**Hand-over note: stator relining works, site visit**

The customer relines the steel stator tubes of pumps and cures the new rubber in hot water. Two people now move each tube with a hall crane, over open steam. They want a gantry robot: a bridge with two lifting masts over four tanks and two tube racks. We would build two such plants a year.

**The work**
- A tube is 165 mm in diameter and 7,480 mm long, and weighs 870 kg with its core. Each gripper is to be rated for 700 kg.
- Two tanks hold water at 95 °C, one narrow open tank is for dipping a single tube, and one wide open tank is for cooling.
- Eight tubes cure at once. Taking one out must not uncover the others.
- While a tube soaks in the narrow tank, the gantry must be free for other work.
- From either rack to under water in any tank: 60 s at most.
- A hot tank must go from 20 to 95 °C overnight, within 12 hours.
- No loss of power, air or signal may drop a tube. Emergency stops are needed on both sides of the plant.

**The site**
- Floor space is 11.5 m along the row of tanks by 13 m across, including room for service. Clear height is 5.2 m.
- The riggers lift 3 t at most in one piece.
- Supply is 400 V three-phase and 6 bar air. 10.1 kW is set aside for the motion drives; heating has its own feeders.
- Steam and splashes are normal: IP54 for motors, boxes and sensors.

**Money and shop**
- The customer's ceiling is 700,000 euros per plant, installed.
- We are a plate and welding shop. Our saw stops at 6 m and our mill at 640 mm, and we have no budget for tooling.

---

**What a 7.5 m tube asks of two grippers**

A tube of 870 kg in a carrier of about 325 kg puts 600 kg on each gripper, so the 700 kg rating governs. With about 170 kg of ram and gripper, a lift raises 870 kg x 9.81 = 8.5 kN. The worst case for the bridge is both masts at their inner limits, 850 mm either side of the middle. The worst case for a runway is one mast at its outer limit and the other at its inner one, which puts about 21 kN on that side.

**Eight tubes, eight lids**

One large lid per hot tank would be simple, but lifting it uncovers every tube. So each tube gets a lid of its own, and the lid is also its carrier: four hooks under the lid hold the tube, and two lugs on top take the grippers. The soles are 274 mm wide at a pitch of 290, so four cover a bath 1,150 mm wide, but for gaps of 16 mm. The tube's top then lies about 80 mm under the overflow. A ninth, wider lid serves the cooling tank.

For dipping there is an open carrier with four J-shaped cradles. It stands on its own legs in seats at the ends of the narrow tank, so both masts can leave.

**Rigid rams, and a bridge hung between its runways**

Rope hoists would be cheaper and lower, but a tube on ropes swings, and neighbouring lids are only 16 mm apart. I use rigid rams on rails. A stroke of 1,320 mm in one stage brings the ram's top to 4,553 mm, which the hall allows, so there is no need for a telescope.

A bridge set on top of the rails would stand about 290 mm higher and lengthen both rams. Lowering the runways to make up for it would bring them to 2.3 m, close over people's heads. So the bridge hangs between runways whose undersides are at 2,600 mm, and end trucks reach up onto the rails. The ram's axis lies between the two guide blocks of each truck, which are 750 mm apart, so a load presses both down.

**Long beams from a shop with a short mill**

The price rules out sending beams 9.4 m long to a contract machinist. Bridge and runways are boxes of laser-cut S355 plate, tapped after welding. Rails and racks lie in 4 mm of steel-filled epoxy, are aligned in it, and are screwed down once it has set. The bed takes up 3 mm of bow either way.

The bridge is 300 mm square with a 20 mm back plate for the cross rails; its other long plates are 10 mm. Masts and own weight bend it with about 60 kN m: over a section modulus of 1.2 million mm³ that is 50 MPa. A runway sees about 50 kN m near mid-span. Where the cables' slot and a hand hole weaken it, that gives about 48 MPa.

Each runway is bolted together from two girders at x = 5,880. The moment there is about 34 kN m over a lever of 210 mm, or 80 kN in each of the two lower M20 bolts. They must be high-strength bolts at full preload; the parts list doesn't name their class yet.

**Keeping a 9.8 m gauge square**

Two travel motors would need electronic synchronising, and a fault could rack the bridge. One 3 kW servo at mid-span drives both pinions through a line shaft. It gives 9.5 N m x 25 x 0.85 / 0.04 m = 5.0 kN, which moves about 3.7 t at 1.3 m/s². Even with all 200 N m on one side, tubes and journals wind up about 0.01 rad, or 0.4 mm at the rack.

Only the near rail guides the bridge sideways. The far truck floats 6 mm either way, as the bridge grows 3.5 mm for 30 °C of warmth. The trucks stand on spherical washers, so the bridge's ends can tilt as it sags.

**Carriages and lifts**

| Axis | Servo, reducer | Force at the pinion's 40 mm radius | Need |
|---|---|---|---|
| Carriage | 0.75 kW, 25:1 | 2.4 x 25 x 0.85 / 0.04 = 1.3 kN | 1.0 t at 1.2 m/s² |
| Lift | 2.8 kW, 40:1 | 18 x 40 x 0.7 / 0.04 = 12.6 kN | 8.5 kN |

The lift's brake holds 20 x 40 / 0.04 = 20 kN. Its pinion is cut on the gearbox shaft, so no key carries the load. The most heavily loaded block on a runway sees about 13 kN of its 49.5 kN.

**A gripper that cannot let go**

Jaws closed by air would drop a tube if a valve switched at the wrong time. Here a 40 mm pin in the load lies in two fixed stainless hooks, and leaves them only up a 30 degree ramp. To release the carrier, the rams must sink 37.5 mm while the carriages move 65 mm sideways, which is only possible once it has been set down. The air cylinder, chosen for the site's 6 bar, just swings a latch over the pin, and a spring lock holds its rod. Each hook carries 3.4 kN, about 18 MPa at its 65 x 20 mm throat.

**Hot vessels in cold frames**

The stainless vessels are 4 mm thick and stand in frames of mild steel tube. A vessel grows 8,944 x 17e-6 x 75 / 2 = 5.7 mm at each end. It is welded to its frame at the middle bearer only and has 8 mm of room at each end. Rigid cellular glass boards lead the water's pressure from the side walls to the frame, and let the walls slide.

Each hot tank has three 24 kW screw-in heaters. For 6.9 m³ of water, 6,900 x 4.19 x 75 / 72 = 30,100 s, or 8.4 hours.

**Two plants a year: cut, bend, weld, buy**

Nothing justifies a mould or a die. Plates are laser-cut, frames are sawn from hollow section (the longest cut, a cable duct, takes 5.5 m of the saw's 6), and troughs and carrier channels are bent in lengths that suit the brake. The carriage plate is 635 mm high, so it fits the mill. Motors, gearboxes, rails, racks, chains, valves and heaters are catalogue parts.

**Cables that move**

Supply rises inside a rear column, runs inside the runway and goes through an energy chain to the bridge. Two more chains follow the carriages and two the rams. The cross chains have a radius of 100 mm. A 12 mm servo cable lying on the inner wall bends at 92.5 / 12 = 7.7 diameters, against the 7.5 it is rated for.

**Building and servicing it**

Floor sheets come first, then racks, tanks and walkways, columns and runways. The bridge is completed on the bench with drive, trucks and masts, and lowered as one piece. The travel racks, the travel chain with its cables, the loading lid and the open carrier follow. Hand holes open the runways at each bend of the cables. Isolating valves let a pump come off a full tank.

**Check against the brief**

- 700 kg a gripper: drives, hooks, bridge and runway girders carry it by calculation, hooks and girders at 50 MPa or less where S355 yields at 345 and the hooks' 304 at 210; runway splices, trucks, lids and welds are to be load-tested. The splice is the joint to watch, as its plates also bend between bolts and box: that bending and the extra pull it puts on the bolts must be worked out before release, as must the fatigue of the welds.
- Eight tubes, one uncovered at a time: met, with four lids on each of two hot tanks. Taking out three tubes lowers a bath by 3 x 0.16 / 10.3 = 0.047 m, and the last has 80 mm over it.
- Gantry free during a dip: not assured yet. Releasing the carrier there leaves only 2.5 mm of lift travel, and bridge and runways spring up by about 2 mm as the load comes off, so 0.5 mm is left. Welded seats can't be held to that: their posts must be made longer, for which the tube has about 40 mm of water over it.
- 60 s: met by calculation. Two full lifts and the full travel take 8.8 + 8.8 + 16.8 = 34 s, plus ramps.
- 12 hours: 8.4 for the water alone; steel, tubes and losses are to be tested.
- No dropped tube: fixed hooks and spring brakes serve it; to be tested with power and air cut.
- Emergency stops on both sides: two on the near columns and two on the heater boxes. The safety controller sits in the separate control cabinet, so the stopping is to be tested.
- Space: met, 10.2 x 11.5 m and 4.55 m high, without the control cabinet, which stands apart in a place still to be agreed with the customer. Drawing out a heater takes the width to 12.6 m, so the plant must stand off-centre.
- 3 t a lift: the complete bridge is estimated at 2.3 t; to be weighed.
- 10.1 kW on 400 V: not shown. The motors' shaft ratings alone make 3.0 + 2 x 0.75 + 2 x 2.8 = 10.1, and losses come on top. The draw over a cycle has to be worked out, and the control must keep travel and lifts from running at full power together.
- IP54: met for the terminal and junction boxes, which are IP65. Motors, sensors and emergency stop stations have no class in the parts list yet, and must be ordered to IP54 or better. Racks and rails lie open, and rely on wipers and automatic lubricators; the masts' guide blocks are greased by hand.
- 700,000 euros: not costed; bought parts, steel and hours must be priced first. Welded plate, epoxy beds and a single travel motor serve it.

Two trade-offs remain. A rail bedded in epoxy is slow to replace, and a cross-chain cable rated for only 10 diameters must never be fitted.

design.py (build123d, millimetres) builds the pieces and their assembly, and ends with product, the parts list, where each made piece names the folder of its shop programs. Part 1 of 5:

FILE: design.py
"""Tank gantry of a stator vulcanizing plant: a bridge with two lifting masts over four tanks and two tube racks."""

import math
from collections import defaultdict
from contextlib import contextmanager
from types import SimpleNamespace as Sizes

from build123d import *


X, Y, Z = Vector(1, 0, 0), Vector(0, 1, 0), Vector(0, 0, 1)
SIDES = {"near": -1, "far": 1}


def row(count, pitch, centre=0):
    return [centre + (k - (count - 1) / 2) * pitch for k in range(count)]


def grid(across, up, centre=(0, 0)):
    return [(u, v) for u in row(2, across, centre[0]) for v in row(2, up, centre[1])]


def span(u0, u1, v0, v1):
    return [(u0, v0), (u1, v0), (u1, v1), (u0, v1)]


def rect(length, width):
    return span(-length / 2, length / 2, -width / 2, width / 2)


# Threads
CLEAR = {6: 6.6, 8: 9, 10: 11, 12: 14, 16: 18, 20: 22, 24: 28}  # clearance holes
PITCH = {6: 1, 8: 1.25, 10: 1.5, 12: 1.75, 16: 2}
CAP_HEAD = {6: (10, 5), 8: (13, 6), 10: (16, 8), 12: (18, 10), 16: (24, 14)}  # ISO 4762: head, key
SHOULDER_SCREWS = {  # ISO 7379
    16: Sizes(long=35, thread=12, thread_l=18, head=24, head_h=11), 20: Sizes(long=40, thread=16, thread_l=22, head=30, head_h=14)
}
G2 = 59.6  # ISO 228 pipe thread
G2_PITCH = 2.309
G2_DEPTH = 20

# Floor
FLOOR_X = (-870, 8760)
FLOOR_HALF = 5760
FLOOR_STRIP = 2195  # width of a sheet
FLOOR_T = 3

# Columns
COLUMN_X = (0, 7500)
RUNWAY_Y = 5000
RUNWAY_Z = 2600  # underside
COLUMN = 300  # square
COLUMN_WALL = 8
COLUMN_R = 24
BASE = (800, 1000)
BASE_T = 25
BASE_OUT = 140  # the base's middle lies outside the column's
ANCHORS = grid(720, 920)
ANCHOR_L = 110  # bonded anchors, of which only the length above the concrete is drawn
NUT_H = 21.5  # M24 levelling nut
WASHER_T = 4
BASE_TOP = FLOOR_T + NUT_H + WASHER_T + BASE_T
FOOT = (740, 940)  # flared foot at the base
FOOT_TOP = 930
FOOT_T = 6
FOOT_CORNERS = (110, 14)  # cut corners, bottom and top
HEAD = (600, 300)
HEAD_T = 25
CABLE_WAY = 140
HEAD_BOLTS = grid(400, 110) + grid(520, 110)
STUB_BOLTS = HEAD_BOLTS[4:]
HEAD_Z = RUNWAY_Z - HEAD_T
GUSSET = [(0, 0), (0, -170), (15, -170), (130, -15), (130, 0)]
GUSSET_T = 12
GUSSET_Y = 110
STUB_X = 4910
STUB_H = 230
STUB_T = 10
STUB_EAR = 70
STUB_WINDOW = (190, 130, 15)  # length, height, corner radius
STUB_SOLE = (330, 320)
COLUMN_BOX_Y = 75
TERMINAL_Z = 1500
STOP_BUTTON_Z = 1100
TERMINAL_BOX = (340, 130, 90)
HEATER_BOX = (340, 160, 120)
JUNCTION_BOX = (260, 200, 100)
STOP_BOX = (80, 80, 75)
SENSOR_BOX = (60, 36, 50)
BOX_EAR = 12
BOX_RECESS = 3
EARTH_OUT = 75
EARTH_LUG = Sizes(w=11, t=2, reach=20.5, barrel=6.8)
COLUMN_ENTRY = 50  # cables are drawn through it with a wire
LINING = 2  # wall of grommets and edge guards

# Runways: boxes welded from plate, as the saw and the mill are too short for them
RUNWAY_X = (-975, 8485)
SPLICE_X = 5880
RUNWAY_W = 300
RUNWAY_H = 280
FLANGE_T = 20
WEB_T = 10
SPLICE_T = 20
CAP_T = 25
RUNWAY_TOP = RUNWAY_Z + RUNWAY_H
RUNWAY_MID = RUNWAY_Z + RUNWAY_H / 2
RUNWAY_IN = RUNWAY_Y - RUNWAY_W / 2
FRONT_RUN = (RUNWAY_X[0] + CAP_T, SPLICE_X - SPLICE_T)
REAR_RUN = (SPLICE_X + SPLICE_T, RUNWAY_X[1] - CAP_T)
SLING_HOLES = (1240, 3650, 6345, 8080)
SLING_D = 50
HAND_HOLE = (125, 190, 20)  # length, height, corner radius
HAND_HOLE_X = row(2, 250, SPLICE_X)
SPLICE_BOLTS = grid(200, 160)
SPLICE_DOWELS = [(y, 0) for y in row(2, 210)]
SPLICE_PROUD = 8
SPLICE_NOTCHES = ((-115, -10), (25, 115))  # in the inner edge: from, to
SPLICE_NOTCH = 6  # deep
REACH_HOLE = (200, 120, 30)  # hand holes in the underside, at each bend of the cables
REACH_OUT = 420  # from a column
END_BRACKET = [(0, 0), (105, 0), (105, 12), (0, 60)]
END_BRACKET_T = 10
END_BRACKET_Z = (2640, 2780)  # front, rear; the front ones sit lower, under the pinions' overrun

# Guides, racks and pinions. The mill is too short for the seats of rails and racks: each is pressed into a bed of steel-filled
# epoxy and aligned, a rack to its pinion, and its screws are tightened once bed and shoulder have set
BED = 4  # takes up 3 of bow either way
BED_SHOULDER = (6, 3)  # width, height
GUIDE_35 = Sizes(rail=34, rail_h=29, waist=25, h=48, gap=7.5, w=70, long=112.4, steel=80, holes=50, deep=12)
GUIDE_30 = Sizes(rail=28, rail_h=26, waist=20.5, h=45, gap=6, w=60, long=97.4, steel=70, holes=40, deep=10)
NIPPLE = (6.5, 10)  # DIN 71412 head on each block: diameter, length
RAIL_SINK = 12  # counterbore in a rail
BORE_SINK = 9  # counterbore in a rack or plate
SINK_D = 15
RAIL_PITCH = 80  # a screw in every hole
RACK_PITCH = 383  # long racks are drilled to order
MODULE = 4
TEETH = 20
PRESSURE = 20  # degrees
FACE = 40
BACKLASH = 0.25
PINION_R = MODULE * TEETH / 2
TOOTH_PITCH = math.pi * MODULE
RACK_BACK = 35  # from the pitch line
RACK_HOLE = 20  # from the pitch line
PINION_GAP = 3  # to the rack's seat
X_RAIL = Sizes(long=9400, mid=3755, holes=row(117, RAIL_PITCH, 5))
Y_RAIL = Sizes(long=8360, mid=0, holes=row(105, RAIL_PITCH))
Z_RAIL = Sizes(long=2000, mid=1185, holes=row(25, RAIL_PITCH))
X_RACK = Sizes(teeth=690, mid=3365, holes=row(23, RACK_PITCH), dowels=[])
Y_RACK = Sizes(teeth=630, mid=205, holes=row(21, RACK_PITCH), dowels=[])
Z_RACK = Sizes(teeth=160, mid=Z_RAIL.mid, holes=row(16, 125), dowels=row(2, 1500))
RACK_DOWEL = (8, 50)
OILER = Sizes(d=38, w=30, stem=16, stud=12, out=64)  # felt wheel of 12 teeth; out: from the pinion's axis
SHAFT_D = 35
SHAFT_PLAY = 0.02  # h7 in H7
HUB_D = 60
HUB_L = 18
SEAT_L = 58
KEY = (50, 10, 8)  # DIN 6885 A: length, width, height
KEY_FROM = 3  # from the hub's face
KEY_SUNK = 5  # in the shaft
KEYWAY_TO = 20.8  # from the axis
BUFFER_D = 40
BUFFER_H = 30
BUFFER_STUD = 14
BUFFER_HOLE = 22
OVERRUN = 10  # from the end of the bridge's or a lift's range to its buffer
Y_OVERRUN = 25  # the same for a carriage, which brakes between its limit switch and its buffer
TRAVEL_BUFFER_D = 50
ABSORBER = Sizes(d=45, long=145, stroke=50, rod=14, button=35, button_h=10, nut=58, nut_h=10)  # M45 x 1.5
ABSORBER_AT = (4952, 2922)  # y, z
ABSORBER_GRIP = 110  # from the body's front to its bracket
ABSORBER_BRACKET_W = 66
CAP_EAR = (10, 45, 100)  # y of its foot and of its top, height
SWITCH_D = 12
SWITCH_L = 100
SWITCH_SEAT = 12.5
SWITCH_GAP = 4
SWITCH_PAST = 4  # a limit switch trips this far beyond the range
SWITCH_HOLE = 3 * SWITCH_D  # in a ram, the free zone of IEC 60947-5-2: the switch drops out once its whole face is over it
FLAG = (120, 30, 35)  # trips the limit switch of bridge or carriage: length, width, height
FLAG_SCREWS = [(25, 0), (48, 0)]

# Travel
X_RANGE = (-290, 8120)  # bridge
Y_IN = 2650  # carriages, toward the middle
Y_OUT = 350
Z_STROKE = 1320
LATCH_STROKE = 100
DROP = {"near": 0, "far": 1040}
HEADROOM = 40  # above that height, to lift the carrier out of its hanger
CARRY_DEPTH = 150  # under that height, where the carrier passes below its hanger

# Servo motors and right-angle gearboxes
BIG_SERVO = Sizes(
    flange=140, flange_t=12, body=126, corner=26, pilot=130, bolts=116.7, screw=10, shaft=24, shaft_l=50, rotor=76, stator=250, brake=60,
    encoder=55
)
SMALL_SERVO = Sizes(
    flange=90, flange_t=8, body=80, corner=18, pilot=80, bolts=70.7, screw=6, shaft=19, shaft_l=40, rotor=46, stator=145, brake=40,
    encoder=45
)
X_GEAR = Sizes(w=140, half=85, offset=-80, neck=140, bolts=120, wheel=60, worm=19.5, core=12, ratio=25, motor=BIG_SERVO)
Z_GEAR = Sizes(**{**vars(X_GEAR), "offset": 80, "ratio": 40})
Y_GEAR = Sizes(w=100, half=65, offset=-63, neck=110, bolts=92, wheel=46, worm=16.5, core=9, ratio=25, motor=SMALL_SERVO)
PILOT_D = 90  # gearbox output
PILOT_H = 5
GEAR_RIB = 6  # cooling ribs: width and height
GEAR_GRIP = 20  # thread in the plate
COLLAR = 16  # wall of the gearbox's clamping hub
COLLAR_Z = (6, 26)
SLIT = 2
ACCESS_D = 12
SOCKET_D = 23  # M23 hybrid connector
SOCKET_H = 20
PLUG_D = 28
PLUG_L = 50
PLUG_GRIP = 10

# Bridge: a box welded from plate
BRIDGE = 300  # square
BRIDGE_X = -280
BRIDGE_Z = 2820
BRIDGE_HALF = 4700
BRIDGE_WALL = 10
BRIDGE_BACK_T = 20
BRIDGE_END_T = 20
BRIDGE_FRONT = BRIDGE_X - BRIDGE / 2
BRIDGE_BACK = BRIDGE_X + BRIDGE / 2
BRIDGE_UNDER = BRIDGE_Z - BRIDGE / 2
BRIDGE_WINDOW = (220, 130, 20)  # length, height, corner radius
BRIDGE_WINDOW_AT = (4560, 30)
TRUCK_BOLTS = [(x, z) for x in row(2, 180, -285) for z in row(3, 85, 2800)]
TRUCK_DOWELS = [(-285, 2715), (-285, 2885)]
DOWEL = (12, 40)
X_RAIL_Y = 4885
X_RAIL_Z = RUNWAY_TOP + BED
X_RACK_Y = RUNWAY_IN - BED
X_BLOCKS = (-535, 215)
SHOE_T = 20
SWIVEL = (30, 9.5, 17)  # DIN 6319 spherical washer in its seat: diameter, height, bore
DISC_SPRING = Sizes(d=31.5, bore=16.3, t=1.25, count=3)  # DIN 2093 B, 2.15 high when free, stacked in series
KING_D = 16  # shoulder screw through each swivel
KING_HOLE = 16.2
KING_ACCESS = 26
FLOAT = 6  # of the far truck on its blocks, either way along the bridge
TRUCK_T = 20
TRUCK_X = (-595, 275)
TRUCK_OUT = 4985
TRUCK_Y = BRIDGE_HALF + BRIDGE_END_T
SHOE_TOP = X_RAIL_Z + GUIDE_35.h + SHOE_T
TRUCK_Z = SHOE_TOP + SWIVEL[1]
DISC_SPRING_H = (SHOULDER_SCREWS[KING_D].long - SWIVEL[1] - TRUCK_T) / DISC_SPRING.count  # as fitted
TRUCK_SIDE = [(-660, 2640), (-100, 2640), (TRUCK_X[1], 2880), (TRUCK_X[1], TRUCK_Z), (TRUCK_X[0], TRUCK_Z), (-660, 2880)]
TRUCK_BEAM = (80, 60, 5)  # closes the corner against twist: width, height, wall
GREASE_WAY = 16
TRUCK_GREASE_AT = (20, 4832)
X_SWITCH = (-480, 2665)
SHAFT_X = -590  # line shaft
SHAFT_Z = 2755
SHAFT_WAY = 50
TORQUE_TUBE = 88.9
TORQUE_WALL = 4
DISC_D = 110
DISC_T = 10
TUBE_FLANGE_T = 20
PACK = Sizes(d=104, bore=62, t=2, gap=12, bush=18, bush_h=10)  # flexible disc pack
SPIGOT_L = 14
FLANGE_BORE = 25
HUB_SCREWS = [(-30, -30), (30, 30)]  # hub to disc pack
FLANGE_SCREWS = [(x, -y) for x, y in HUB_SCREWS]  # disc pack to tube flange
COUPLING_HOLE = 17
HEAD_WAY = 16
JOURNAL_L = 240
JOURNAL_FREE = JOURNAL_L - 2 * SEAT_L
INNER_HUB_Y = 95
TORQUE_L = (X_RACK_Y - PINION_GAP - SEAT_L - INNER_HUB_Y) / 2 - JOURNAL_FREE
MID_BEARING_Y = INNER_HUB_Y + TORQUE_L + JOURNAL_FREE / 2
BEARING = Sizes(long=161, w=90, bolts=130, t=15, hub=34, top=44.4, seat=72, seat_l=20, ring=46, ring_l=42.9, grub=5)  # sizes of UCFL207
BRACKET_T = 15
BRACKET_GAP = 90  # between the two arms of a middle bearing
BRACKET_R = 85
BRACKET_FOOT = (176, 280)
BRACKET_FOOT_T = 12
BRACKET_SCREWS = grid(146, 220)
GEAR_PLATE_T = 20
JUNCTION_AT = Vector(BRIDGE_X, -4530, BRIDGE_UNDER)
SENSOR_AT = Vector(-408, -3200, BRIDGE_UNDER)
DUCT = (80, 40, 2)
DUCT_X = -347
DUCT_Y = (-4250, 1250)
TRAY_OUTLET = (140, 40, 12)
TRAY = (100, 40)  # width, height
TRAY_L = 3160
TRAY_T = 2
TRAY_AT = (-470, 180, 2985)
TRAY_ARMS = (-3900, -1900, 300, 850, 3200)
TRAY_ARM = [(0, 0), (-90, 0), (-90, -60), (-40, -230), (0, -230)]
TRAY_ARM_T = 6
TRAY_STRAPS = (-3670, -1680, 1010, 2820)
TRAY_STRAP_W = 60
TOW_PLATE = (-750, -120, -5150, -4790)  # x from, to; y from, to
TOW_T = 5
TOW_Z = TRUCK_Z + TRUCK_T + 60
TOW_POST_X = (-400, -130)
LUBRICATOR_D = 60
LUBRICATOR_H = {"near": 125, "far": 70, "mast": 80}
LUBRICATOR_FOOT = 12  # radius and height; the lines leave it sideways
LUBRICATOR_AT = {"near": (-80, -4795), "far": (120, 4795)}

X_CHAIN = Sizes(w=110, t=35, r=225)
Y_CHAIN = Sizes(w=70, t=30, r=100)  # its radius suits the servos' hybrid cables
Z_CHAIN = Sizes(w=110, t=35, r=125)
CHAIN_WALL = 1.5
TONGUE_L = 40  # end brackets
TONGUE_T = 6
TONGUE_EAR = 8
TROUGH = (158, 115)  # width, height
TROUGH_L = 3220
TROUGH_T = 2
TROUGH_Y = -5070
TROUGH_X = 3890
TROUGH_SCREWS = [(-1400, -63), (1200, 63)]
TROUGH_CLIP = (60, 30)
TROUGH_CLIP_T = 4
TROUGH_CLIPS = row(13, 690, 3480)
GLIDE_W = 112  # decks that carry the upper run level with the lower one, over the cables' riser
GLIDE_FROM = -120
GLIDE_RISE = X_CHAIN.t + 0.5
X_CHAIN_FIXED = 4100
X_CHAIN_TOW = -350
X_LOOP = 4560
X_CHAIN_SLOPES = (30, 10)  # degrees, off the loop and up to the tow plate
REAR_LOOP = 8580
REAR_LOOP_WRAP = 203  # degrees
REAR_LOOP_TAIL = 630
REAR_LOOP_FOOT = 700
RISER_X = 3965
RISER_SLOT = (100, 100, 12)
Y_CHAIN_X = -170
Y_CHAIN_Z = 2430
Y_CHAIN_FIXED = 2350
Y_CHAIN_TOW = 130
Y_CHAIN_RUNS = 1870  # both straight runs together
SHELF_L = 2000
SHELF_T = 3
SHELF_X = (-280, -233, -118)  # the nose of the carrier's far leg passes behind it
SHELF_FROM = -100
SHELF_SCREWS = row(3, 900)
TOW_ARM = (80, 140, 55)
TOW_ARM_T = 5
TOW_ARM_SCREWS = [(68, 2610), (112, 2610)]
Z_CHAIN_Y = 240
Z_CHAIN_FIXED = 3480
Z_CHAIN_TOW = 1835
Z_CHAIN_RUNS = 810  # both straight runs together
CHAIN_POST_W = 146
CHAIN_POST_Z = (3110, 3790)
CHAIN_POST_T = 6
CHAIN_POST_SCREWS = [(240, 3130), (240, 3200)]

# Carriages: y from the ram's axis, z from the floor
MAST_Y = 3500
CARRIAGE_T = 24.5  # ground from 25
CARRIAGE_Y = (-160, 275)
CARRIAGE_Z = (2592, 3227)
Y_RAIL_X = BRIDGE_BACK + BED
CARRIAGE_FRONT = Y_RAIL_X + GUIDE_30.h
CARRIAGE_BACK = CARRIAGE_FRONT + CARRIAGE_T
Y_RAIL_Z = (2705, 2935)
Y_BLOCK_Y = (-125, 225)
Y_PINION = (205, 2850)
Z_RAIL_Y = (-68, 8)
Z_BLOCK_Z = (2627, 3140)
Z_PINION = (120, 3150)
Y_OILER = (Y_PINION[0] - OILER.out, Y_PINION[1])
Z_OILER = (Z_PINION[0], Z_PINION[1] + OILER.out)
MAST_LUBRICATOR = (Y_OILER[0], 3020)
MAST_GREASE_AT = (Y_OILER[0], 2970)
Y_SWITCH = (120, 2753)
Z_SWITCH = (-30, 3020)
Y_STOP = (72, 70)
Y_STOP_T = 20
Y_STOP_Z = 2865
Y_BUFFER_OUT = 51
STOP_BLOCK = (60, 50, 90)
STOP_BLOCK_AT = (-135, 2820)
STOP_SCREWS = (26, 50)
Z_BUFFER_X = -19

# Rams and grippers: from the middle of the foot's underside
RAM = (160, 200)
RAM_WALL = 8
RAM_L = 2190
RAM_FOOT_T = 20
RAM_UP = 2315  # height of the foot with the carrier parked
RAM_X = CARRIAGE_BACK + GUIDE_30.h + BED + RAM[0] / 2
RAM_CAP_T = 8
RAM_CAP_HOLE = 130
FOOT_SCREWS = grid(112, 140)
DOG_OUT = 60
DOG_T = 25
LOWER_DOG_X = (-110, -36)
UPPER_DOG_X = (-110, 60)
HOSE_IN = 1700
HOSE_OUT = 620
HOSE_HOLE = 25
GUARD_W = 110
GUARD_T = 8
GUARD_R = 100
GUARD_X = 70
GUARD_OUT = 185
GUARD_Z = (1430, 2045)
GUARD_ROOT = (-20, GUARD_X + GUARD_W / 2, -25, 25)
GUARD_ROOT_T = 12
PIVOT_Z = -48
PIVOT_D = 20
PIN_Z = -112
PIN_D = 40
SLOT_PLAY = 1  # round the gripped pin
LOAD_HOOK = Sizes(back=-95, throat=-30, lip=60, lip_z=-26, nose=38, nose_h=14, under=-177, corner=10)
LOAD_HOOK_T = 20
LOAD_HOOK_X = row(2, RAM[0] + LOAD_HOOK_T)
BEVEL = 8  # off each face of a load hook, so that it finds its pocket
BEVEL_ANGLES = (20, 45)  # under, top
RAMP = 30  # degrees: a pin leaves its seat only uphill
RELEASE = 75  # up the ramp, until the pin is clear of the nose
RELEASE_WAY = Y.rotate(Axis.X, RAMP)
POCKET = RAM[0] + 2 * LOAD_HOOK_T + 3  # between the walls that hold a load's pin
CHEEK_T = 20
CHEEK_GAP = 17
CHEEK = [(-50, -RAM_FOOT_T), (-20, -61), (20, -61), (50, -RAM_FOOT_T)]
HOOK_T = 15
HOOK_HUB = 24
HOOK_HEEL = [(0, -45), (11, -39), (22, -9)]  # its lead-in and flank
LEVER = (-145, -88)
LEVER_W = 36
LEVER_SLOT = (142, 172)  # from the pivot to its two centres: the clevis pin reaches neither
BUSH_D = 26
BUSH_TIGHT = 0.045  # s6 in H7
CYLINDER = Sizes(e=65, long=400, lock=150, cap=33, bore=50, screws=46.5, collar=40, collar_h=27, rod=20, face=135)  # ISO 15552
ROD_STANDARD = 37  # ISO 15552 size WH for a bore of 50; the rod is ordered longer
CLEVIS = Sizes(w=32, pin=16, reach=64, thread=32, nut=8, groove=12, clip=1.3, play=0.3)  # ISO 8140
CYLINDER_SEAT = (80, 85)
CYLINDER_SEAT_T = 12

# Open carrier
CARRIER_X = row(2, POCKET, RAM_X)
CARRIER_Z = (2160, 2420)
CARRIER_HALF = 4430
CARRIER_T = 3
CARRIER_WEB_T = 4
CARRIER_H = CARRIER_Z[1] - CARRIER_Z[0]
CARRIER_MID = sum(CARRIER_Z) / 2
CARRIER_PIN_Y = {"near": -MAST_Y, "far": MAST_Y + 150}
RAM_GAP = (-350, 120)  # about each pin
GAP_Y = [y + end for y in CARRIER_PIN_Y.values() for end in RAM_GAP]
DOUBLER = (860, 236)
DOUBLER_T = 15
SOCKET_L = 550
FAR_STRAP = (-45, 400)  # about the pin
SLOT = (340, 65)
SLOT_PITCH = 852
SLOT_DOWN = 24
SLOT_Y = [*row(8, SLOT_PITCH, -182), 3830]
CARRIER_SEAMS = [GAP_Y[1] + 2 * SLOT_PITCH * k for k in range(4)]  # the brake takes four lengths
CARRIER_RUNS = {
    "near tail": (-CARRIER_HALF, GAP_Y[0]), "beam": CARRIER_SEAMS[:2], "short beam": (CARRIER_SEAMS[3], GAP_Y[2]),
    "far tail": (GAP_Y[3], CARRIER_HALF)
}
PIN_HOLE = PIN_D + 0.5
KEEPER = (-28, 62, -28, 28)
KEEPER_T = 6
KEEPER_SCREW = 45
HANGER_Z = 2500
HANGER_T = 20
HANGER_FOOT_X = -285
HANGER_CHEEK_T = 6
NOTCH = Sizes(x=-75, floor=32, mouth=58, deep=25, under=30, lip=10, play=1)  # in the hanger, for the tooth on a leg's nose
NOSE = (60, 50, 5)  # neck, depth, gap over the hanger
LEG_W = 180
LEG_T = 12
LEG_LEAD = (20, 50)  # taper of every leg's tip
SEAT_DEPTH = 1240  # rams, with the carrier standing in the narrow tank
SEAT_W = 80
SEAT_H = 120
SEAT_PLAY = 4  # round a leg in its seat or guide
SEAT_WEDGE = [(0, 0), (24, 0), (24, 70), (20, 70), (0, 20)]
LEG_H = 630
J_T = 8  # J-shaped cradles
J_Y = row(4, 1840)
J_WIDE = 165
J_LAP = 50
J_ARM = POCKET + CARRIER_WEB_T  # a cheek reaches under the whole beam
J_TOE = 15  # its toe laps the rear web and is welded to it
J_CHEEK = [
    (0, 0), (0, -380), (65, -430), (160, -430), (255, -339), (245, -321), (135, -384), (50, -335), (50, -80), (135, -25),
    (J_ARM + J_TOE, -25), (J_ARM + J_TOE, J_LAP), (J_ARM, J_LAP), (J_ARM, 0)
]
J_BACK = 440
J_SLOT = (45, 280)
J_TIES = [(235, -341), (150, -405)]
J_TIE = (20, 136)  # diameter, length

# Saddle: the guard screwed to the far gripper. It straddles the front wall of a load's pocket; from the foot's underside
SADDLE_T = 8
SADDLE_X = (-120, 92)
SADDLE_HALF = 140
SADDLE_Z = (-268, -155)
SADDLE_GABLE = [(SADDLE_HALF, -135), (50, -50), (-50, -50), (-SADDLE_HALF - SADDLE_T, -135)]
SADDLE_NOTCH = (90, 60, 25)  # mouth, floor, depth
SADDLE_LUG = [(-SADDLE_HALF, SADDLE_Z[1]), (-SADDLE_HALF, SADDLE_Z[0]), (-110, SADDLE_Z[0]), (-45, -160), (-45, -95), (-90, -95)]
SADDLE_LUG_T = 10
SADDLE_SCREWS = [(-65, -110), (-65, -140)]
COUNTERSINK = 18  # ISO 10642 M8

# Tanks
TANKS = [(1410, "Wide", True), (3410, "Wide", True), (4950, "Narrow", False), (6600, "Wide", False)]  # middle, kind, heated
TANK_W = {"Wide": 1400, "Narrow": 800}
TANK_BAYS = {"Wide": 4, "Narrow": 2}
TANK_L = 9200
TANK_TOP = 935
POST = 60
SILL_H = 80
RIM = (120, 60)  # width, height
RIB_WALL = 3
VESSEL_T = 4
GROWTH = (1, 8)  # room at each side and each end of a vessel, which grows 0.7 and 5.7 there at 95 C
COPING_W = 60
COPING_T = 2
PAD = (60, 120)
PAD_T = 10
SILL_TOP = FLOOR_T + PAD_T + SILL_H
RIM_TOP = TANK_TOP - COPING_T
RIM_UNDER = RIM_TOP - RIM[1]
SIDE_BAY = (TANK_L - POST) / 7
VESSEL_W = {kind: width - 2 * (RIM[0] + GROWTH[0]) for kind, width in TANK_W.items()}
VESSEL_L = TANK_L - 2 * (RIM[0] + GROWTH[1])
STIFFENER = (50, 6)  # flat bar on edge across each end wall
POST_Y = row(8, SIDE_BAY)
BEARER_Y = sorted(POST_Y + row(7, SIDE_BAY, POST))  # the middle one lies beside the butt weld of the sills
WOOL_T = 58
BACKING_T = RIM[0] - POST  # rigid boards between a side wall and the posts and ribs
PORT_IN = 240  # from the tank's front
PORT_Z = (137, 350, 568, 781)
PORT_D = 60
PORT_BORE = 50
PORT_L = 190
HEATER_SOCKET = (70, 57)  # outside, bore
WATER_PORTS = {"drain": (0, 0), "fill": (0, 2), "overflow": (0, 3)}  # bay, level
HEATER_PORTS = {f"heater {n}": (n, 1) for n in range(3)}
HOT_PORTS = WATER_PORTS | HEATER_PORTS | {"suction": (1, 0), "return": (1, 2), "level": (2, 0), "dry run": (2, 2)}
SUCTION_L = 4300
SUCTION_WALL = 2
TAIL_L = 80
VALVE_L = 115
FILL = Sizes(long=100, stem=65, top=70)
PROBE_L = 110
HEATER_L = 160
HEATER_RODS = 2000
RETURN_BOW = (480, 320)  # the return hose passes round the heaters
PUMP_L = 290
PUMP_OUTLET = (0, 120, 85)
BOX_PLATE = (520, 50)
BOX_PLATE_T = 10
HEATER_BOX_Z = 670
DECKS = 5  # walkway sheets in a row
DECK_LAP = 30
DECK_T = 5
DECK_SEAM = 8
DECK_FLANGE = 45

# Lids, each the carrier of one tube: from the middle of the sole's underside
LUG_T = 6
LID = (POCKET + 2 * LUG_T, 50)  # width, height
LID_T = 2
LID_PITCH = 290
SOLE_W = 274
SOLE_T = 3
LUG_Y = 3480
LUG_R = 60
LUG_PIN_Z = 190
LUG_PIN_L = 221
LUG = [(-130, 0), (130, 0), (130, 160), (35, 270), (-35, 270), (-130, 160)]
LID_BEAM = (80, 200)
LID_BEAM_X = -30
LID_LEG_X = (-120, 80)
LID_LEG_H = 540
LID_LEG_HAUNCH = [(LID_LEG_X[1], -100), (120, -30), (120, 0)]
LID_LEG_T = 6
LID_RIB_T = 20
PLUG_WELD = 14
LID_HOOK_T = 12
LID_HOOK = [(-120, 0), (-120, -440), (-60, -500), (40, -500), (120, -405), (110, -385), (15, -440), (-70, -391), (-70, 0)]
LID_GUIDE = Sizes(deep=70, back=20, t=10, z=825)  # comb on each end wall of a hot tank
LOADING_LID = (405, 1113)
LOADING_SOLE_W = 440
LID_REST = [(0, -500), (0, -180), (-150, 0), (-450, 0), (-450, -35)]
LID_REST_T = 8
REST_PAD = (-450, -150, -25, 25)

# Tube racks: x from the tube's axis
RACK_X = (50, 7700)  # each against its inner stop, where the cradles pass between rim and tube
TUBE_D = 165
TUBE_L = 7480
VEE = 30  # degrees
VEE_Z = 700
REMOTE = 150000
TUBE_Z = VEE_Z + TUBE_D / 2 / math.cos(math.radians(VEE))
TRACK_Y = row(3, 2 * FLOOR_STRIP)
TRACK = 40  # square bar
TRACK_L = 1400
TRACK_ANCHORS = row(2, TRACK_L - 40)
TRACK_ANCHOR_L = 65  # only the length above the concrete
ROLLER_STOP = 49.5  # from an anchor to the axle of a roller that its nut stops
ROLLER = Sizes(d=100, flange=116, w=60, groove=44, stud=20, x=(-270, 415))
TRACK_X = (RACK_X[0] + ROLLER.x[1] + ROLLER_STOP - TRACK_ANCHORS[1], RACK_X[1] + ROLLER.x[0] - ROLLER_STOP - TRACK_ANCHORS[0])
ROLLER_Z = FLOOR_T + TRACK + ROLLER.d / 2
BOGIE_X = (-305, 450)
BOGIE_Z = (58, 235)
BOGIE_T = 20
CLAMP_AT = (-160, 25)
CLAMP_TAB = (60, 8)
CLAMP_L = 40
RACK_BEAM = (60, 120, 4)  # width, height, wall
RACK_BEAM_X = (-80, 300)
STAND_Y = (-3915, -2250, -590, 590, 2250, 3915)
STAND_T = 12
STAND_X = (-265, 410)
STAND_HORN = 330
STAND_TOP = 805
RACK_DECK_T = 5
STAND_GUSSETS = (-125, 300)
STAND_GUSSET = [(0, 0), (135, 0), (135, 15), (15, 210), (0, 210)]


# ---------------------------------------------------------------- Stock shapes


def plate(outline, t, *holes, windows=(), slots=()):
    """A flat piece about its middle plane. holes: (diameter, places); windows: ((length, width, radius), places); slots: ((length, width), places)."""
    with BuildPart() as part:
        with BuildSketch():
            with BuildLine():
                Polyline(*outline, close=True)
            make_face()
            for size, spots in windows:
                with Locations(*spots):
                    RectangleRounded(*size, mode=Mode.SUBTRACT)
            for (length, width), spots in slots:
                with Locations(*spots):
                    SlotOverall(max(length, width), min(length, width), rotation=90 * (width > length), mode=Mode.SUBTRACT)
        extrude(amount=t / 2, both=True)
        for d, spots in holes:
            if spots:
                with Locations(*spots):
                    Hole(d / 2)
    return part.part


def box_tube(length, width, height, wall):
    """Hollow section along X, about its middle."""
    with BuildPart() as part:
        with BuildSketch(Plane.YZ):
            RectangleRounded(width, height, 2 * wall)
            RectangleRounded(width - 2 * wall, height - 2 * wall, wall, mode=Mode.SUBTRACT)
        extrude(amount=length / 2, both=True)
    return part.part


def round_bar(d, length, bore=0, edge=0):
    """Bar or tube along Z, about its middle."""
    with BuildPart() as part:
        Cylinder(d / 2, length)
        if edge:
            chamfer(part.edges().filter_by(GeomType.CIRCLE), edge)
        if bore:
            Hole(bore / 2)
    return part.part


def turned(*profile):
    """A solid about Z from (radius, z) points."""
    with BuildPart() as part:
        with BuildSketch(Plane.XZ):
            with BuildLine():
                Polyline(*profile, close=True)
            make_face()
        revolve(axis=Axis.Z)
    return part.part


def bend_radius(t):
    return max(1.5 * t, 6)


def folded(line, t, length, radius=None):
    """Sheet along X with square bends. line: (y, z) corners of one face; the metal lies to its left."""
    radius = radius or bend_radius(t)
    face = [Vector(p) for p in line]
    left = [Z.cross(b - a).normalized() for a, b in zip(face, face[1:])]
    back = [p + n * t for p, n in zip(face, [left[0], *(a + b for a, b in zip(left, left[1:])), left[-1]])]
    with BuildPart() as part:
        with BuildSketch(Plane.YZ) as section:
            Polygon(*face, *back[::-1], align=None)
            for k in range(1, len(face) - 1):
                outer, inner = (face[k], back[k]) if left[k - 1].cross(left[k]).Z > 0 else (back[k], face[k])
                fillet(section.vertices().sort_by_distance(inner)[0], radius)
                fillet(section.vertices().sort_by_distance(outer)[0], radius + t)
        extrude(amount=length / 2, both=True)
    return part.part


def channel(width, height):
    return [(-width / 2, height), (-width / 2, 0), (width / 2, 0), (width / 2, height)]


def within(run, spots):
    return [(x, y) for x, y in spots if run[0] < x < run[1]]


STANDING = (Align.CENTER, Align.CENTER, Align.MIN)
HANGING = (Align.CENTER, Align.CENTER, Align.MAX)

# ---------------------------------------------------------------- Floor and columns

TRACK_NOTCHES = (CLEAR[20], [(x + u, 0) for x in TRACK_X for u in TRACK_ANCHORS])


def make_floor_sheet():
    """The edge y = 0 lies under a track."""
    return plate(span(*FLOOR_X, 0, FLOOR_STRIP), FLOOR_T, TRACK_NOTCHES)


def make_edge_floor_sheet():
    studs = [(x + u, RUNWAY_Y + BASE_OUT + v - TRACK_Y[-1]) for x in COLUMN_X for u, v in ANCHORS]
    return plate(span(*FLOOR_X, 0, FLOOR_HALF - TRACK_Y[-1]), FLOOR_T, TRACK_NOTCHES, (CLEAR[24], studs))


def make_base_plate():
    return plate(rect(*BASE), BASE_T, (CLEAR[24], ANCHORS), (CABLE_WAY, [(0, -BASE_OUT)]))


TRUNK_LANES = row(4, 26)
STOP_ENTRY_Z, *TRUNK_ENTRY_Z = row(5, 60, TERMINAL_Z)


def box_screws(box):
    return row(2, box[0] + 2 * BOX_EAR)


def earth_screw(box):
    return -box[0] / 2 - EARTH_OUT


STOP_COLUMN_HOLES = {COLUMN_ENTRY: [(COLUMN_BOX_Y, STOP_BUTTON_Z)], 6: [(COLUMN_BOX_Y, STOP_BUTTON_Z + u) for u in box_screws(STOP_BOX)]}
SUPPLY_COLUMN_HOLES = {
    COLUMN_ENTRY: [(COLUMN_BOX_Y, z) for z in (STOP_BUTTON_Z, STOP_ENTRY_Z, *TRUNK_ENTRY_Z)],
    6: STOP_COLUMN_HOLES[6] + [(COLUMN_BOX_Y, TERMINAL_Z + u) for u in (*box_screws(TERMINAL_BOX), earth_screw(TERMINAL_BOX))],
}


def column_tube(holes):
    with BuildPart() as tube:
        with BuildSketch(Plane.XY.offset(BASE_TOP)):
            RectangleRounded(COLUMN, COLUMN, COLUMN_R)
            RectangleRounded(COLUMN - 2 * COLUMN_WALL, COLUMN - 2 * COLUMN_WALL, COLUMN_R - COLUMN_WALL, mode=Mode.SUBTRACT)
        extrude(amount=HEAD_Z - BASE_TOP)
        for d, spots in holes.items():  # cable entries and threads for the boxes
            with BuildSketch(Plane.YZ.offset(COLUMN / 2)):
                with Locations(*spots):
                    Circle(d / 2)
            extrude(amount=-COLUMN_WALL, mode=Mode.SUBTRACT)
    return tube.part


def make_column_tube():
    return column_tube({})


def make_stop_column_tube():
    return column_tube(STOP_COLUMN_HOLES)


def make_supply_column_tube():
    return column_tube(SUPPLY_COLUMN_HOLES)


def foot_facet(k):
    """Plane and outline of the inner face of the flared foot's plate k, counted from the outer side (+y) round by +x."""

    def octagon(width, depth, middle, corner, z):
        u, v0, v1 = width / 2, middle - depth / 2, middle + depth / 2
        return [
            Vector(x, y, z)
            for x, y in ((corner - u, v1), (u - corner, v1), (u, v1 - corner), (u, v0 + corner), (u - corner, v0), (corner - u, v0))
        ]

    low, high = octagon(*FOOT, BASE_OUT, FOOT_CORNERS[0], BASE_TOP), octagon(COLUMN, COLUMN, 0, FOOT_CORNERS[1], FOOT_TOP)
    plane = Plane(low[k + 1], x_dir=low[k] - low[k + 1], z_dir=(low[k] - low[k + 1]).cross(high[k] - low[k]))
    corners = [plane.to_local_coords(p) for p in (low[k + 1], low[k], high[k], high[k + 1])]
    return plane, [(p.X, p.Y) for p in corners]


def make_outer_foot_plate():
    return plate(foot_facet(0)[1], FOOT_T)


def make_outer_foot_corner():
    return plate(foot_facet(1)[1], FOOT_T)


def make_side_foot_plate():
    return plate(foot_facet(2)[1], FOOT_T)


def make_inner_foot_corner():
    return plate(foot_facet(3)[1], FOOT_T)


def make_inner_foot_plate():
    return plate(foot_facet(4)[1], FOOT_T)


def make_head_plate():
    return plate(rect(*HEAD), HEAD_T, (CLEAR[20], HEAD_BOLTS), (CABLE_WAY, [(0, 0)]))


def make_head_gusset():
    return plate(GUSSET, GUSSET_T)


def make_stub_cheek():
    half, ear = COLUMN / 2, COLUMN / 2 + STUB_EAR
    outline = [(-ear, 0), (-half, -2 * STUB_EAR), (-half, -STUB_H), (half, -STUB_H), (half, -2 * STUB_EAR), (ear, 0)]
    return plate(outline, STUB_T, windows=[(STUB_WINDOW, [(0, -STUB_H / 2 + 15)])])


def make_stub_wall():
    return plate(rect(COLUMN - 4 * STUB_T, STUB_H), STUB_T)


def make_stub_sole():
    return plate(rect(*STUB_SOLE), FLANGE_T)


# ---------------------------------------------------------------- Runways: x as in the plant, y toward the tanks

RAIL_LINE, TROUGH_LINE = RUNWAY_Y - X_RAIL_Y, RUNWAY_Y + TROUGH_Y
X_RACK_Z = SHAFT_Z + PINION_R
TROUGH_MIDS = row(3, TROUGH_L, TROUGH_X)


def flags(switch, limits):
    """The middle and the outward sense of the flag at each end of a range."""
    return [(switch + end + u * (SWITCH_PAST + FLAG[0] / 2), u) for end, u in zip(limits, (-1, 1))]


X_FLAGS = flags(X_SWITCH[0], X_RANGE)
X_FLAG_SCREWS = [(x + u * v, X_SWITCH[1] - RUNWAY_MID) for x, u in X_FLAGS for v, _ in FLAG_SCREWS]


def tongue_screws(chain):
    return row(2, chain.w + 2 * TONGUE_EAR)


def top_flange(run, trough):
    rail = [(X_RAIL.mid + x, RAIL_LINE) for x in X_RAIL.holes]
    small = [(mid + x, TROUGH_LINE + y) for mid in TROUGH_MIDS for x, y in TROUGH_SCREWS]
    small += [(X_CHAIN_FIXED - TONGUE_L / 2, TROUGH_LINE + y) for y in tongue_screws(X_CHAIN)]
    riser = [(RISER_SLOT, [(RISER_X, TROUGH_LINE)])] if trough and run == FRONT_RUN else []
    return plate(
        span(*run, -RUNWAY_W / 2, RUNWAY_W / 2), FLANGE_T, (8, within(run, rail)), (6, within(run, small) if trough else []), windows=riser
    )


def bottom_flange(run):
    bolts = [(x + u, v) for x in COLUMN_X for u, v in HEAD_BOLTS] + [(STUB_X + u, v) for u, v in STUB_BOLTS]
    hand_holes = [(x, 0) for x in (COLUMN_X[0] + REACH_OUT, RISER_X, COLUMN_X[1] - REACH_OUT)]
    return plate(
        span(*run, -RUNWAY_W / 2, RUNWAY_W / 2), FLANGE_T, (20, within(run, bolts)), (CABLE_WAY, within(run, [(x, 0) for x in COLUMN_X])),
        windows=[(REACH_HOLE, within(run, hand_holes))]
    )


def web(run, *holes, windows=()):
    half = RUNWAY_H / 2 - FLANGE_T
    return plate(span(*run, -half, half), WEB_T, (SLING_D, within(run, [(x, -10) for x in SLING_HOLES])), *holes, windows=windows)


def inner_web(run):
    return web(run, (8, within(run, [(X_RACK.mid + x, X_RACK_Z + RACK_HOLE - RUNWAY_MID) for x in X_RACK.holes])), (6, within(run, X_FLAG_SCREWS)))


def outer_web(run):
    return web(run, windows=[(HAND_HOLE, within(run, [(x, 0) for x in HAND_HOLE_X]))])


def make_near_front_top_flange():
    return top_flange(FRONT_RUN, True)


def make_near_rear_top_flange():
    return top_flange(REAR_RUN, True)


def make_far_front_top_flange():
    return top_flange(FRONT_RUN, False)


def make_far_rear_top_flange():
    return top_flange(REAR_RUN, False)


def make_front_bottom_flange():
    return bottom_flange(FRONT_RUN)


def make_rear_bottom_flange():
    return bottom_flange(REAR_RUN)


def make_front_inner_web():
    return inner_web(FRONT_RUN)


def make_rear_inner_web():
    return inner_web(REAR_RUN)


def make_front_outer_web():
    return outer_web(FRONT_RUN)


def make_rear_outer_web():
    return outer_web(REAR_RUN)


def splice_plate(hole):
    edge = -RUNWAY_W / 2
    notches = [
        corner
        for low, high in SPLICE_NOTCHES[::-1]
        for corner in ((edge, high), (edge + SPLICE_NOTCH, high), (edge + SPLICE_NOTCH, low), (edge, low))
    ]
    return plate(
        span(edge, SPLICE_PROUD - edge, -RUNWAY_H / 2, RUNWAY_H / 2) + notches, SPLICE_T, (hole, SPLICE_BOLTS), (DOWEL[0], SPLICE_DOWELS),
        (CABLE_WAY, [(0, 0)])
    )


def make_front_splice_plate():
    return splice_plate(20)


def make_rear_splice_plate():
    return splice_plate(CLEAR[20])


X_BUFFER = (RUNWAY_Y - ABSORBER_AT[0], ABSORBER_AT[1] - RUNWAY_MID)


def make_runway_cap():
    """Closes the box; its ear carries the buffer that a truck's shock absorber strikes."""
    w, h, top = RUNWAY_W / 2, RUNWAY_H / 2, RUNWAY_H / 2 + CAP_EAR[2]
    return plate([(-w, -h), (w, -h), (w, top), (CAP_EAR[1], top), (CAP_EAR[0], h), (-w, h)], CAP_T, (10, [X_BUFFER]))


def make_end_bracket():
    return plate(END_BRACKET, END_BRACKET_T)


def make_limit_flag():
    """Shimmed to its switch. Elsewhere the switch looks at air, so the bow of a web doesn't trip it."""
    return plate(rect(*FLAG[:2]), FLAG[2], (CLEAR[6], FLAG_SCREWS))


def make_trough_clip():
    return plate(rect(*TROUGH_CLIP), TROUGH_CLIP_T)


GLIDE_LINE = channel(GLIDE_W, X_CHAIN.t)
GLIDE_RUNS = {"Front": (GLIDE_FROM, TROUGH_X - TROUGH_L / 2), "Rear": (TROUGH_X - TROUGH_L / 2, X_CHAIN_FIXED - TONGUE_L - 5)}


def glide_deck(name):
    """Drawn upside down."""
    start, end = GLIDE_RUNS[name]
    return folded(GLIDE_LINE, TROUGH_T, end - start)


def make_front_glide_deck():
    return glide_deck("Front")


def make_rear_glide_deck():
    return glide_deck("Rear")


def make_chain_trough():
    with BuildPart() as trough:
        add(folded(channel(*TROUGH), TROUGH_T, TROUGH_L))
        with Locations(*TROUGH_SCREWS, *[(X_CHAIN_FIXED - TONGUE_L / 2 - TROUGH_X, y) for y in tongue_screws(X_CHAIN)]):
            Hole(CLEAR[6] / 2)
        with BuildSketch():
            with Locations((RISER_X - TROUGH_X, 0)):
                RectangleRounded(*RISER_SLOT)
        extrude(amount=TROUGH_T, mode=Mode.SUBTRACT)
    return trough.part


# ---------------------------------------------------------------- Bridge

BRIDGE_SIDE = rect(2 * BRIDGE_HALF, BRIDGE)
BRIDGE_DECK = span(BRIDGE_FRONT + BRIDGE_WALL, BRIDGE_BACK - BRIDGE_BACK_T, -BRIDGE_HALF, BRIDGE_HALF)
Y_RANGE = {"near": (-Y_OUT, Y_IN), "far": (-Y_IN, Y_OUT)}
Y_RACK_Z = Y_PINION[1] - PINION_R
SHELF_MID = {name: s * Y_CHAIN_FIXED + SHELF_FROM + SHELF_L / 2 for name, s in SIDES.items()}
SHELF_SCREW_X = SHELF_X[0] + 15
LEG_Y = CARRIER_HALF + LEG_T / 2
Y_FLAGS = [flag for name, s in SIDES.items() for flag in flags(s * MAST_Y + Y_SWITCH[0], Y_RANGE[name])]


def make_bridge_front_plate():
    screws = [(s * MID_BEARING_Y + u, v) for s in SIDES.values() for u, v in BRACKET_SCREWS]
    hand_holes = [(s * BRIDGE_WINDOW_AT[0], BRIDGE_WINDOW_AT[1]) for s in SIDES.values()]
    return plate(BRIDGE_SIDE, BRIDGE_WALL, (8, screws), windows=[(BRIDGE_WINDOW, hand_holes)])


def make_bridge_back_plate():
    rails = [(Y_RAIL.mid + y, z - BRIDGE_Z) for y in Y_RAIL.holes for z in Y_RAIL_Z]
    rack = [(Y_RACK.mid + y, Y_RACK_Z - RACK_HOLE - BRIDGE_Z) for y in Y_RACK.holes]
    limits = [(y + u * v, Y_SWITCH[1] - BRIDGE_Z) for y, u in Y_FLAGS for v, _ in FLAG_SCREWS]
    return plate(BRIDGE_SIDE, BRIDGE_BACK_T, (8, rails + rack), (6, limits))


def make_bridge_top_plate():
    return plate(BRIDGE_DECK, BRIDGE_WALL)

def make_bridge_bottom_plate():
    shelves = [(SHELF_SCREW_X, mid + y) for mid in SHELF_MID.values() for y in SHELF_SCREWS]
    boxes = [(p.X, p.Y + y) for p, size in ((JUNCTION_AT, JUNCTION_BOX), (SENSOR_AT, SENSOR_BOX)) for y in box_screws(size)]
    earth = (JUNCTION_AT.X, JUNCTION_AT.Y - earth_screw(JUNCTION_BOX))
    return plate(BRIDGE_DECK, BRIDGE_WALL, (6, [*shelves, *boxes, earth]), (8, [(HANGER_FOOT_X + v, LEG_Y + u) for u, v in BRACKET_SCREWS]))


def make_bridge_end_plate():
    return plate(
        span(BRIDGE_FRONT, BRIDGE_BACK, BRIDGE_UNDER, BRIDGE_UNDER + BRIDGE), BRIDGE_END_T, (16, TRUCK_BOLTS), (DOWEL[0], TRUCK_DOWELS)
    )


GEARBOX_SCREWS = grid(X_GEAR.bolts, X_GEAR.bolts, (SHAFT_X, SHAFT_Z))
BEARING_SCREWS = [(SHAFT_X, z) for z in row(2, BEARING.bolts, SHAFT_Z)]
X_OILER = (SHAFT_X + OILER.out, SHAFT_Z)


def make_truck_side_plate():
    access = [(X_RACK.mid + x, X_RACK_Z + RACK_HOLE) for x in X_RACK.holes[1:3]]  # for the key, to the rack's screws behind it
    return plate(
        TRUCK_SIDE, TRUCK_T, (CLEAR[16], TRUCK_BOLTS), (DOWEL[0], TRUCK_DOWELS), (SHAFT_WAY, [(SHAFT_X, SHAFT_Z)]),
        (CLEAR[12], BEARING_SCREWS), (8, [X_OILER]), (SWITCH_SEAT, [X_SWITCH]), (30, access)
    )


def truck_top(name, *holes, slots=()):
    """y = 0 is the edge on the bridge."""
    cup, way = [(x, abs(y) - TRUCK_Y) for x, y in (LUBRICATOR_AT[name], TRUCK_GREASE_AT)]
    return plate(span(*TRUCK_X, 0, TRUCK_OUT - TRUCK_Y), TRUCK_T, (10, [cup]), (GREASE_WAY, [way]), *holes, slots=slots)


KING_SPOTS = [(x, X_RAIL_Y - TRUCK_Y) for x in X_BLOCKS]


def make_truck_top_plate():
    """The near rail alone guides the bridge sideways."""
    return truck_top("near", (KING_HOLE, KING_SPOTS))


def make_floating_top_plate():
    """Its slots take up the error of the gauge and the bridge's growth over the hot baths."""
    return truck_top("far", slots=[((SWIVEL[2], SWIVEL[2] + 2 * FLOAT), KING_SPOTS)])


def make_block_shoe():
    """A truck stands on it by a swivel, so the bridge's ends tilt under load without twisting the blocks."""
    return plate(rect(GUIDE_35.steel, GUIDE_35.w), SHOE_T, (CLEAR[8], grid(GUIDE_35.holes, GUIDE_35.holes)), (12, [(0, 0)]))


def make_truck_beam():
    return box_tube(TRUCK_X[1] - TRUCK_X[0], *TRUCK_BEAM)


def make_absorber_bracket():
    half = ABSORBER_BRACKET_W / 2
    return plate(span(-half, half, -half, TRUCK_Z - ABSORBER_AT[1]), TRUCK_T, (ABSORBER.d + 0.5, [(0, 0)]))


ARM_Z = (BRIDGE_UNDER + 10, BRIDGE_UNDER + BRIDGE - 10)


def make_gearbox_arm():
    half = X_GEAR.half
    outline = [
        (BRIDGE_FRONT, ARM_Z[0]), (BRIDGE_FRONT, ARM_Z[1]), (BRIDGE_FRONT - 40, ARM_Z[1]), (SHAFT_X + half - 20, SHAFT_Z + 90),
        (SHAFT_X - half, SHAFT_Z + 90), (SHAFT_X - half, SHAFT_Z - 90), (SHAFT_X + half, SHAFT_Z - 90)
    ]
    return plate(outline, GEAR_PLATE_T, (PILOT_D, [(SHAFT_X, SHAFT_Z)]), (10, GEARBOX_SCREWS))


def make_bearing_arm():
    root, top, under = BRIDGE_FRONT - BRACKET_FOOT_T, SHAFT_Z + BRACKET_R, SHAFT_Z - BRACKET_R
    with BuildPart() as arm:
        with BuildSketch():
            with BuildLine():
                Polyline(
                    (SHAFT_X, under), (root - 50, under), (root, ARM_Z[0]), (root, ARM_Z[1]), (root - 30, ARM_Z[1]), (root - 50, top),
                    (SHAFT_X, top)
                )
                ThreePointArc((SHAFT_X, top), (SHAFT_X - BRACKET_R, SHAFT_Z), (SHAFT_X, under))
            make_face()
        extrude(amount=BRACKET_T / 2, both=True)
        with Locations((SHAFT_X, SHAFT_Z)):
            Hole(SHAFT_WAY / 2)
        with Locations(*BEARING_SCREWS):
            Hole(CLEAR[12] / 2)
    return arm.part


def make_bearing_arm_foot():
    return plate(rect(*BRACKET_FOOT), BRACKET_FOOT_T, (CLEAR[8], BRACKET_SCREWS))


TORQUE_TUBE_L = TORQUE_L - 2 * (SEAT_L + PACK.gap + TUBE_FLANGE_T)
SPIGOT_D = TORQUE_TUBE - 2 * TORQUE_WALL - 0.5


def make_torque_tube():
    return round_bar(TORQUE_TUBE, TORQUE_TUBE_L, TORQUE_TUBE - 2 * TORQUE_WALL)


def keyed_bore():
    """What a hub loses: bore, keyway on +x, and the thread of the set screw over the key."""
    with BuildPart() as room:
        add(turned((0, 0), (SHAFT_D / 2 + 1, 0), (SHAFT_D / 2, 1), (SHAFT_D / 2, SEAT_L), (0, SEAT_L)))
        Box(KEYWAY_TO, KEY[1], SEAT_L, align=(Align.MIN, Align.CENTER, Align.MIN))
        with Locations(Location((0, 0, HUB_L / 2), (0, 90, 0))):
            Cylinder(4, HUB_D / 2 + 1, align=STANDING)
    return room.part


def make_shaft_hub():
    r, back = HUB_D / 2, SEAT_L - DISC_T
    with BuildPart() as hub:
        add(turned((0, 0), (r - 1, 0), (r, 1), (r, back), (DISC_D / 2, back), (DISC_D / 2, SEAT_L), (0, SEAT_L)))
        add(keyed_bore(), mode=Mode.SUBTRACT)
        with Locations(*HUB_SCREWS):
            Hole(CLEAR[8] / 2)
        with Locations(*FLANGE_SCREWS):
            Hole(HEAD_WAY / 2)
    return hub.part


def make_tube_flange():
    """A torque tube floats between two disc packs. With two screws out at each end, it lifts out sideways."""
    r, end, bore = SPIGOT_D / 2, TUBE_FLANGE_T + SPIGOT_L, FLANGE_BORE / 2
    with BuildPart() as flange:
        add(turned((bore, 0), (DISC_D / 2, 0), (DISC_D / 2, TUBE_FLANGE_T), (r, TUBE_FLANGE_T), (r, end - 1), (r - 1, end), (bore, end)))
        with Locations(*FLANGE_SCREWS):
            Cylinder(4, COUPLING_HOLE, align=STANDING, mode=Mode.SUBTRACT)
    return flange.part


def key_seat(z):
    """The pocket for a key whose middle lies at z, on the +x side of a shaft along Z."""
    with BuildPart() as room:
        with BuildSketch(Plane.YZ.offset(SHAFT_D / 2 - KEY_SUNK)):
            with Locations((0, z)):
                SlotOverall(*KEY[:2], rotation=90)
        extrude(amount=KEY[2])
    return room.part


KEY_MID = KEY_FROM + KEY[0] / 2
JOURNAL_KEYS = row(2, JOURNAL_L - 2 * (SEAT_L - KEY_MID))


def make_journal():
    with BuildPart() as journal:
        add(round_bar(SHAFT_D - SHAFT_PLAY, JOURNAL_L, edge=1))
        for z in JOURNAL_KEYS:
            add(key_seat(z), mode=Mode.SUBTRACT)
    return journal.part


def make_cable_tray():
    with BuildPart() as tray:
        add(folded(channel(*TRAY), TRAY_T, TRAY_L))
        with BuildSketch():  # outlet
            RectangleRounded(*TRAY_OUTLET)
        extrude(amount=TRAY_T, mode=Mode.SUBTRACT)
    return tray.part


def make_cable_duct():
    return box_tube(DUCT_Y[1] - DUCT_Y[0], *DUCT)


def make_tray_arm():
    return plate(TRAY_ARM, TRAY_ARM_T)


def make_tray_strap():
    return plate(rect(TRAY[0], TRAY_STRAP_W), TRAY_T)


def make_tow_post():
    return box_tube(TOW_POST_X[1] - TOW_POST_X[0], POST, TOW_Z - TRUCK_Z - TRUCK_T, RIB_WALL)


def make_tow_plate():
    tongue = [(X_CHAIN_TOW - TONGUE_L / 2, TROUGH_Y + y) for y in tongue_screws(X_CHAIN)]
    return plate(span(*TOW_PLATE), TOW_T, (CLEAR[6], tongue), (KING_ACCESS, [(X_BLOCKS[0], -X_RAIL_Y)]))


SHELF_LINE = [
    (SHELF_X[0], BRIDGE_UNDER - SHELF_T), (SHELF_X[1], BRIDGE_UNDER - SHELF_T), (SHELF_X[1], Y_CHAIN_Z - Y_CHAIN.t / 2 - SHELF_T),
    (SHELF_X[2], Y_CHAIN_Z - Y_CHAIN.t / 2 - SHELF_T)
]


def make_chain_shelf():
    with BuildPart() as shelf:
        add(folded(SHELF_LINE, SHELF_T, SHELF_L))
        with Locations(*[(x, SHELF_SCREW_X, BRIDGE_UNDER) for x in SHELF_SCREWS]):
            Hole(CLEAR[6] / 2, SHELF_T)
        with Locations(
            *[(SHELF_L / 2 + SHELF_FROM + TONGUE_L / 2, Y_CHAIN_X + y, Y_CHAIN_Z - Y_CHAIN.t / 2) for y in tongue_screws(Y_CHAIN)]
        ):
            Hole(CLEAR[6] / 2, SHELF_T)
    return shelf.part


def make_carriage_stop():
    return plate(span(0, Y_STOP[0], -Y_STOP[1] / 2, Y_STOP[1] / 2), Y_STOP_T, (8, [(Y_BUFFER_OUT, 0)]))


# ---------------------------------------------------------------- Carriages, rams and grippers

Y_BLOCK_SCREWS = [p for y in Y_BLOCK_Y for z in Y_RAIL_Z for p in grid(GUIDE_30.holes, GUIDE_30.holes, (y, z))]
Z_BLOCK_SCREWS = [p for y in Z_RAIL_Y for z in Z_BLOCK_Z for p in grid(GUIDE_30.holes, GUIDE_30.holes, (y, z))]
STOP_BLOCK_SCREWS = grid(*STOP_SCREWS, STOP_BLOCK_AT)
CARRIAGE_THREADS = {
    8: CHAIN_POST_SCREWS + TOW_ARM_SCREWS + [Y_OILER, Z_OILER],
    10: [MAST_LUBRICATOR] + STOP_BLOCK_SCREWS + grid(Y_GEAR.bolts, Y_GEAR.bolts, Y_PINION) + grid(Z_GEAR.bolts, Z_GEAR.bolts, Z_PINION),
}


def make_mast_plate():
    """The carriage's plate; +z faces the ram."""
    with BuildPart() as part:
        add(
            plate(
                span(*CARRIAGE_Y, *CARRIAGE_Z), CARRIAGE_T, (PILOT_D, [Y_PINION, Z_PINION]), (SWITCH_SEAT, [Y_SWITCH, Z_SWITCH]),
                (GREASE_WAY, [MAST_GREASE_AT]), *CARRIAGE_THREADS.items()
            )
        )
        with Locations(*[(y, z, CARRIAGE_T / 2) for y, z in Y_BLOCK_SCREWS]):
            CounterBoreHole(CLEAR[8] / 2, SINK_D / 2, BORE_SINK)
        with Locations(*[Location((y, z, -CARRIAGE_T / 2), (180, 0, 0)) for y, z in Z_BLOCK_SCREWS]):
            CounterBoreHole(CLEAR[8] / 2, SINK_D / 2, BORE_SINK)
    return part.part


TOW_ARM_LINE = [(-TOW_ARM[1], 0), (0, 0), (0, TOW_ARM[2])]
TOW_ARM_Z = Y_CHAIN_Z + 2 * Y_CHAIN.r + Y_CHAIN.t / 2 + TOW_ARM_T
TOW_ARM_Y = Y_CHAIN_TOW - TOW_ARM[0] / 2


def make_tow_arm():
    """Drawn upside down."""
    with BuildPart() as arm:
        add(folded(TOW_ARM_LINE, TOW_ARM_T, TOW_ARM[0]))
        with Locations(*[((TOW_ARM[0] - TONGUE_L) / 2, Y_CHAIN_X - CARRIAGE_FRONT + y) for y in tongue_screws(Y_CHAIN)]):
            Hole(CLEAR[6] / 2)
        with Locations(*[Location((y - TOW_ARM_Y, 0, TOW_ARM_Z - z), (-90, 0, 0)) for y, z in TOW_ARM_SCREWS]):
            Hole(CLEAR[8] / 2, TOW_ARM_T)
    return arm.part


def make_chain_post():
    tongue = [(Z_CHAIN_Y + y, Z_CHAIN_FIXED - TONGUE_L / 2) for y in tongue_screws(Z_CHAIN)]
    return plate(span(*row(2, CHAIN_POST_W, Z_CHAIN_Y), *CHAIN_POST_Z), CHAIN_POST_T, (CLEAR[8], CHAIN_POST_SCREWS), (6, tongue))


STOP_BUFFER_X = Z_BUFFER_X - CARRIAGE_BACK - STOP_BLOCK[0] / 2
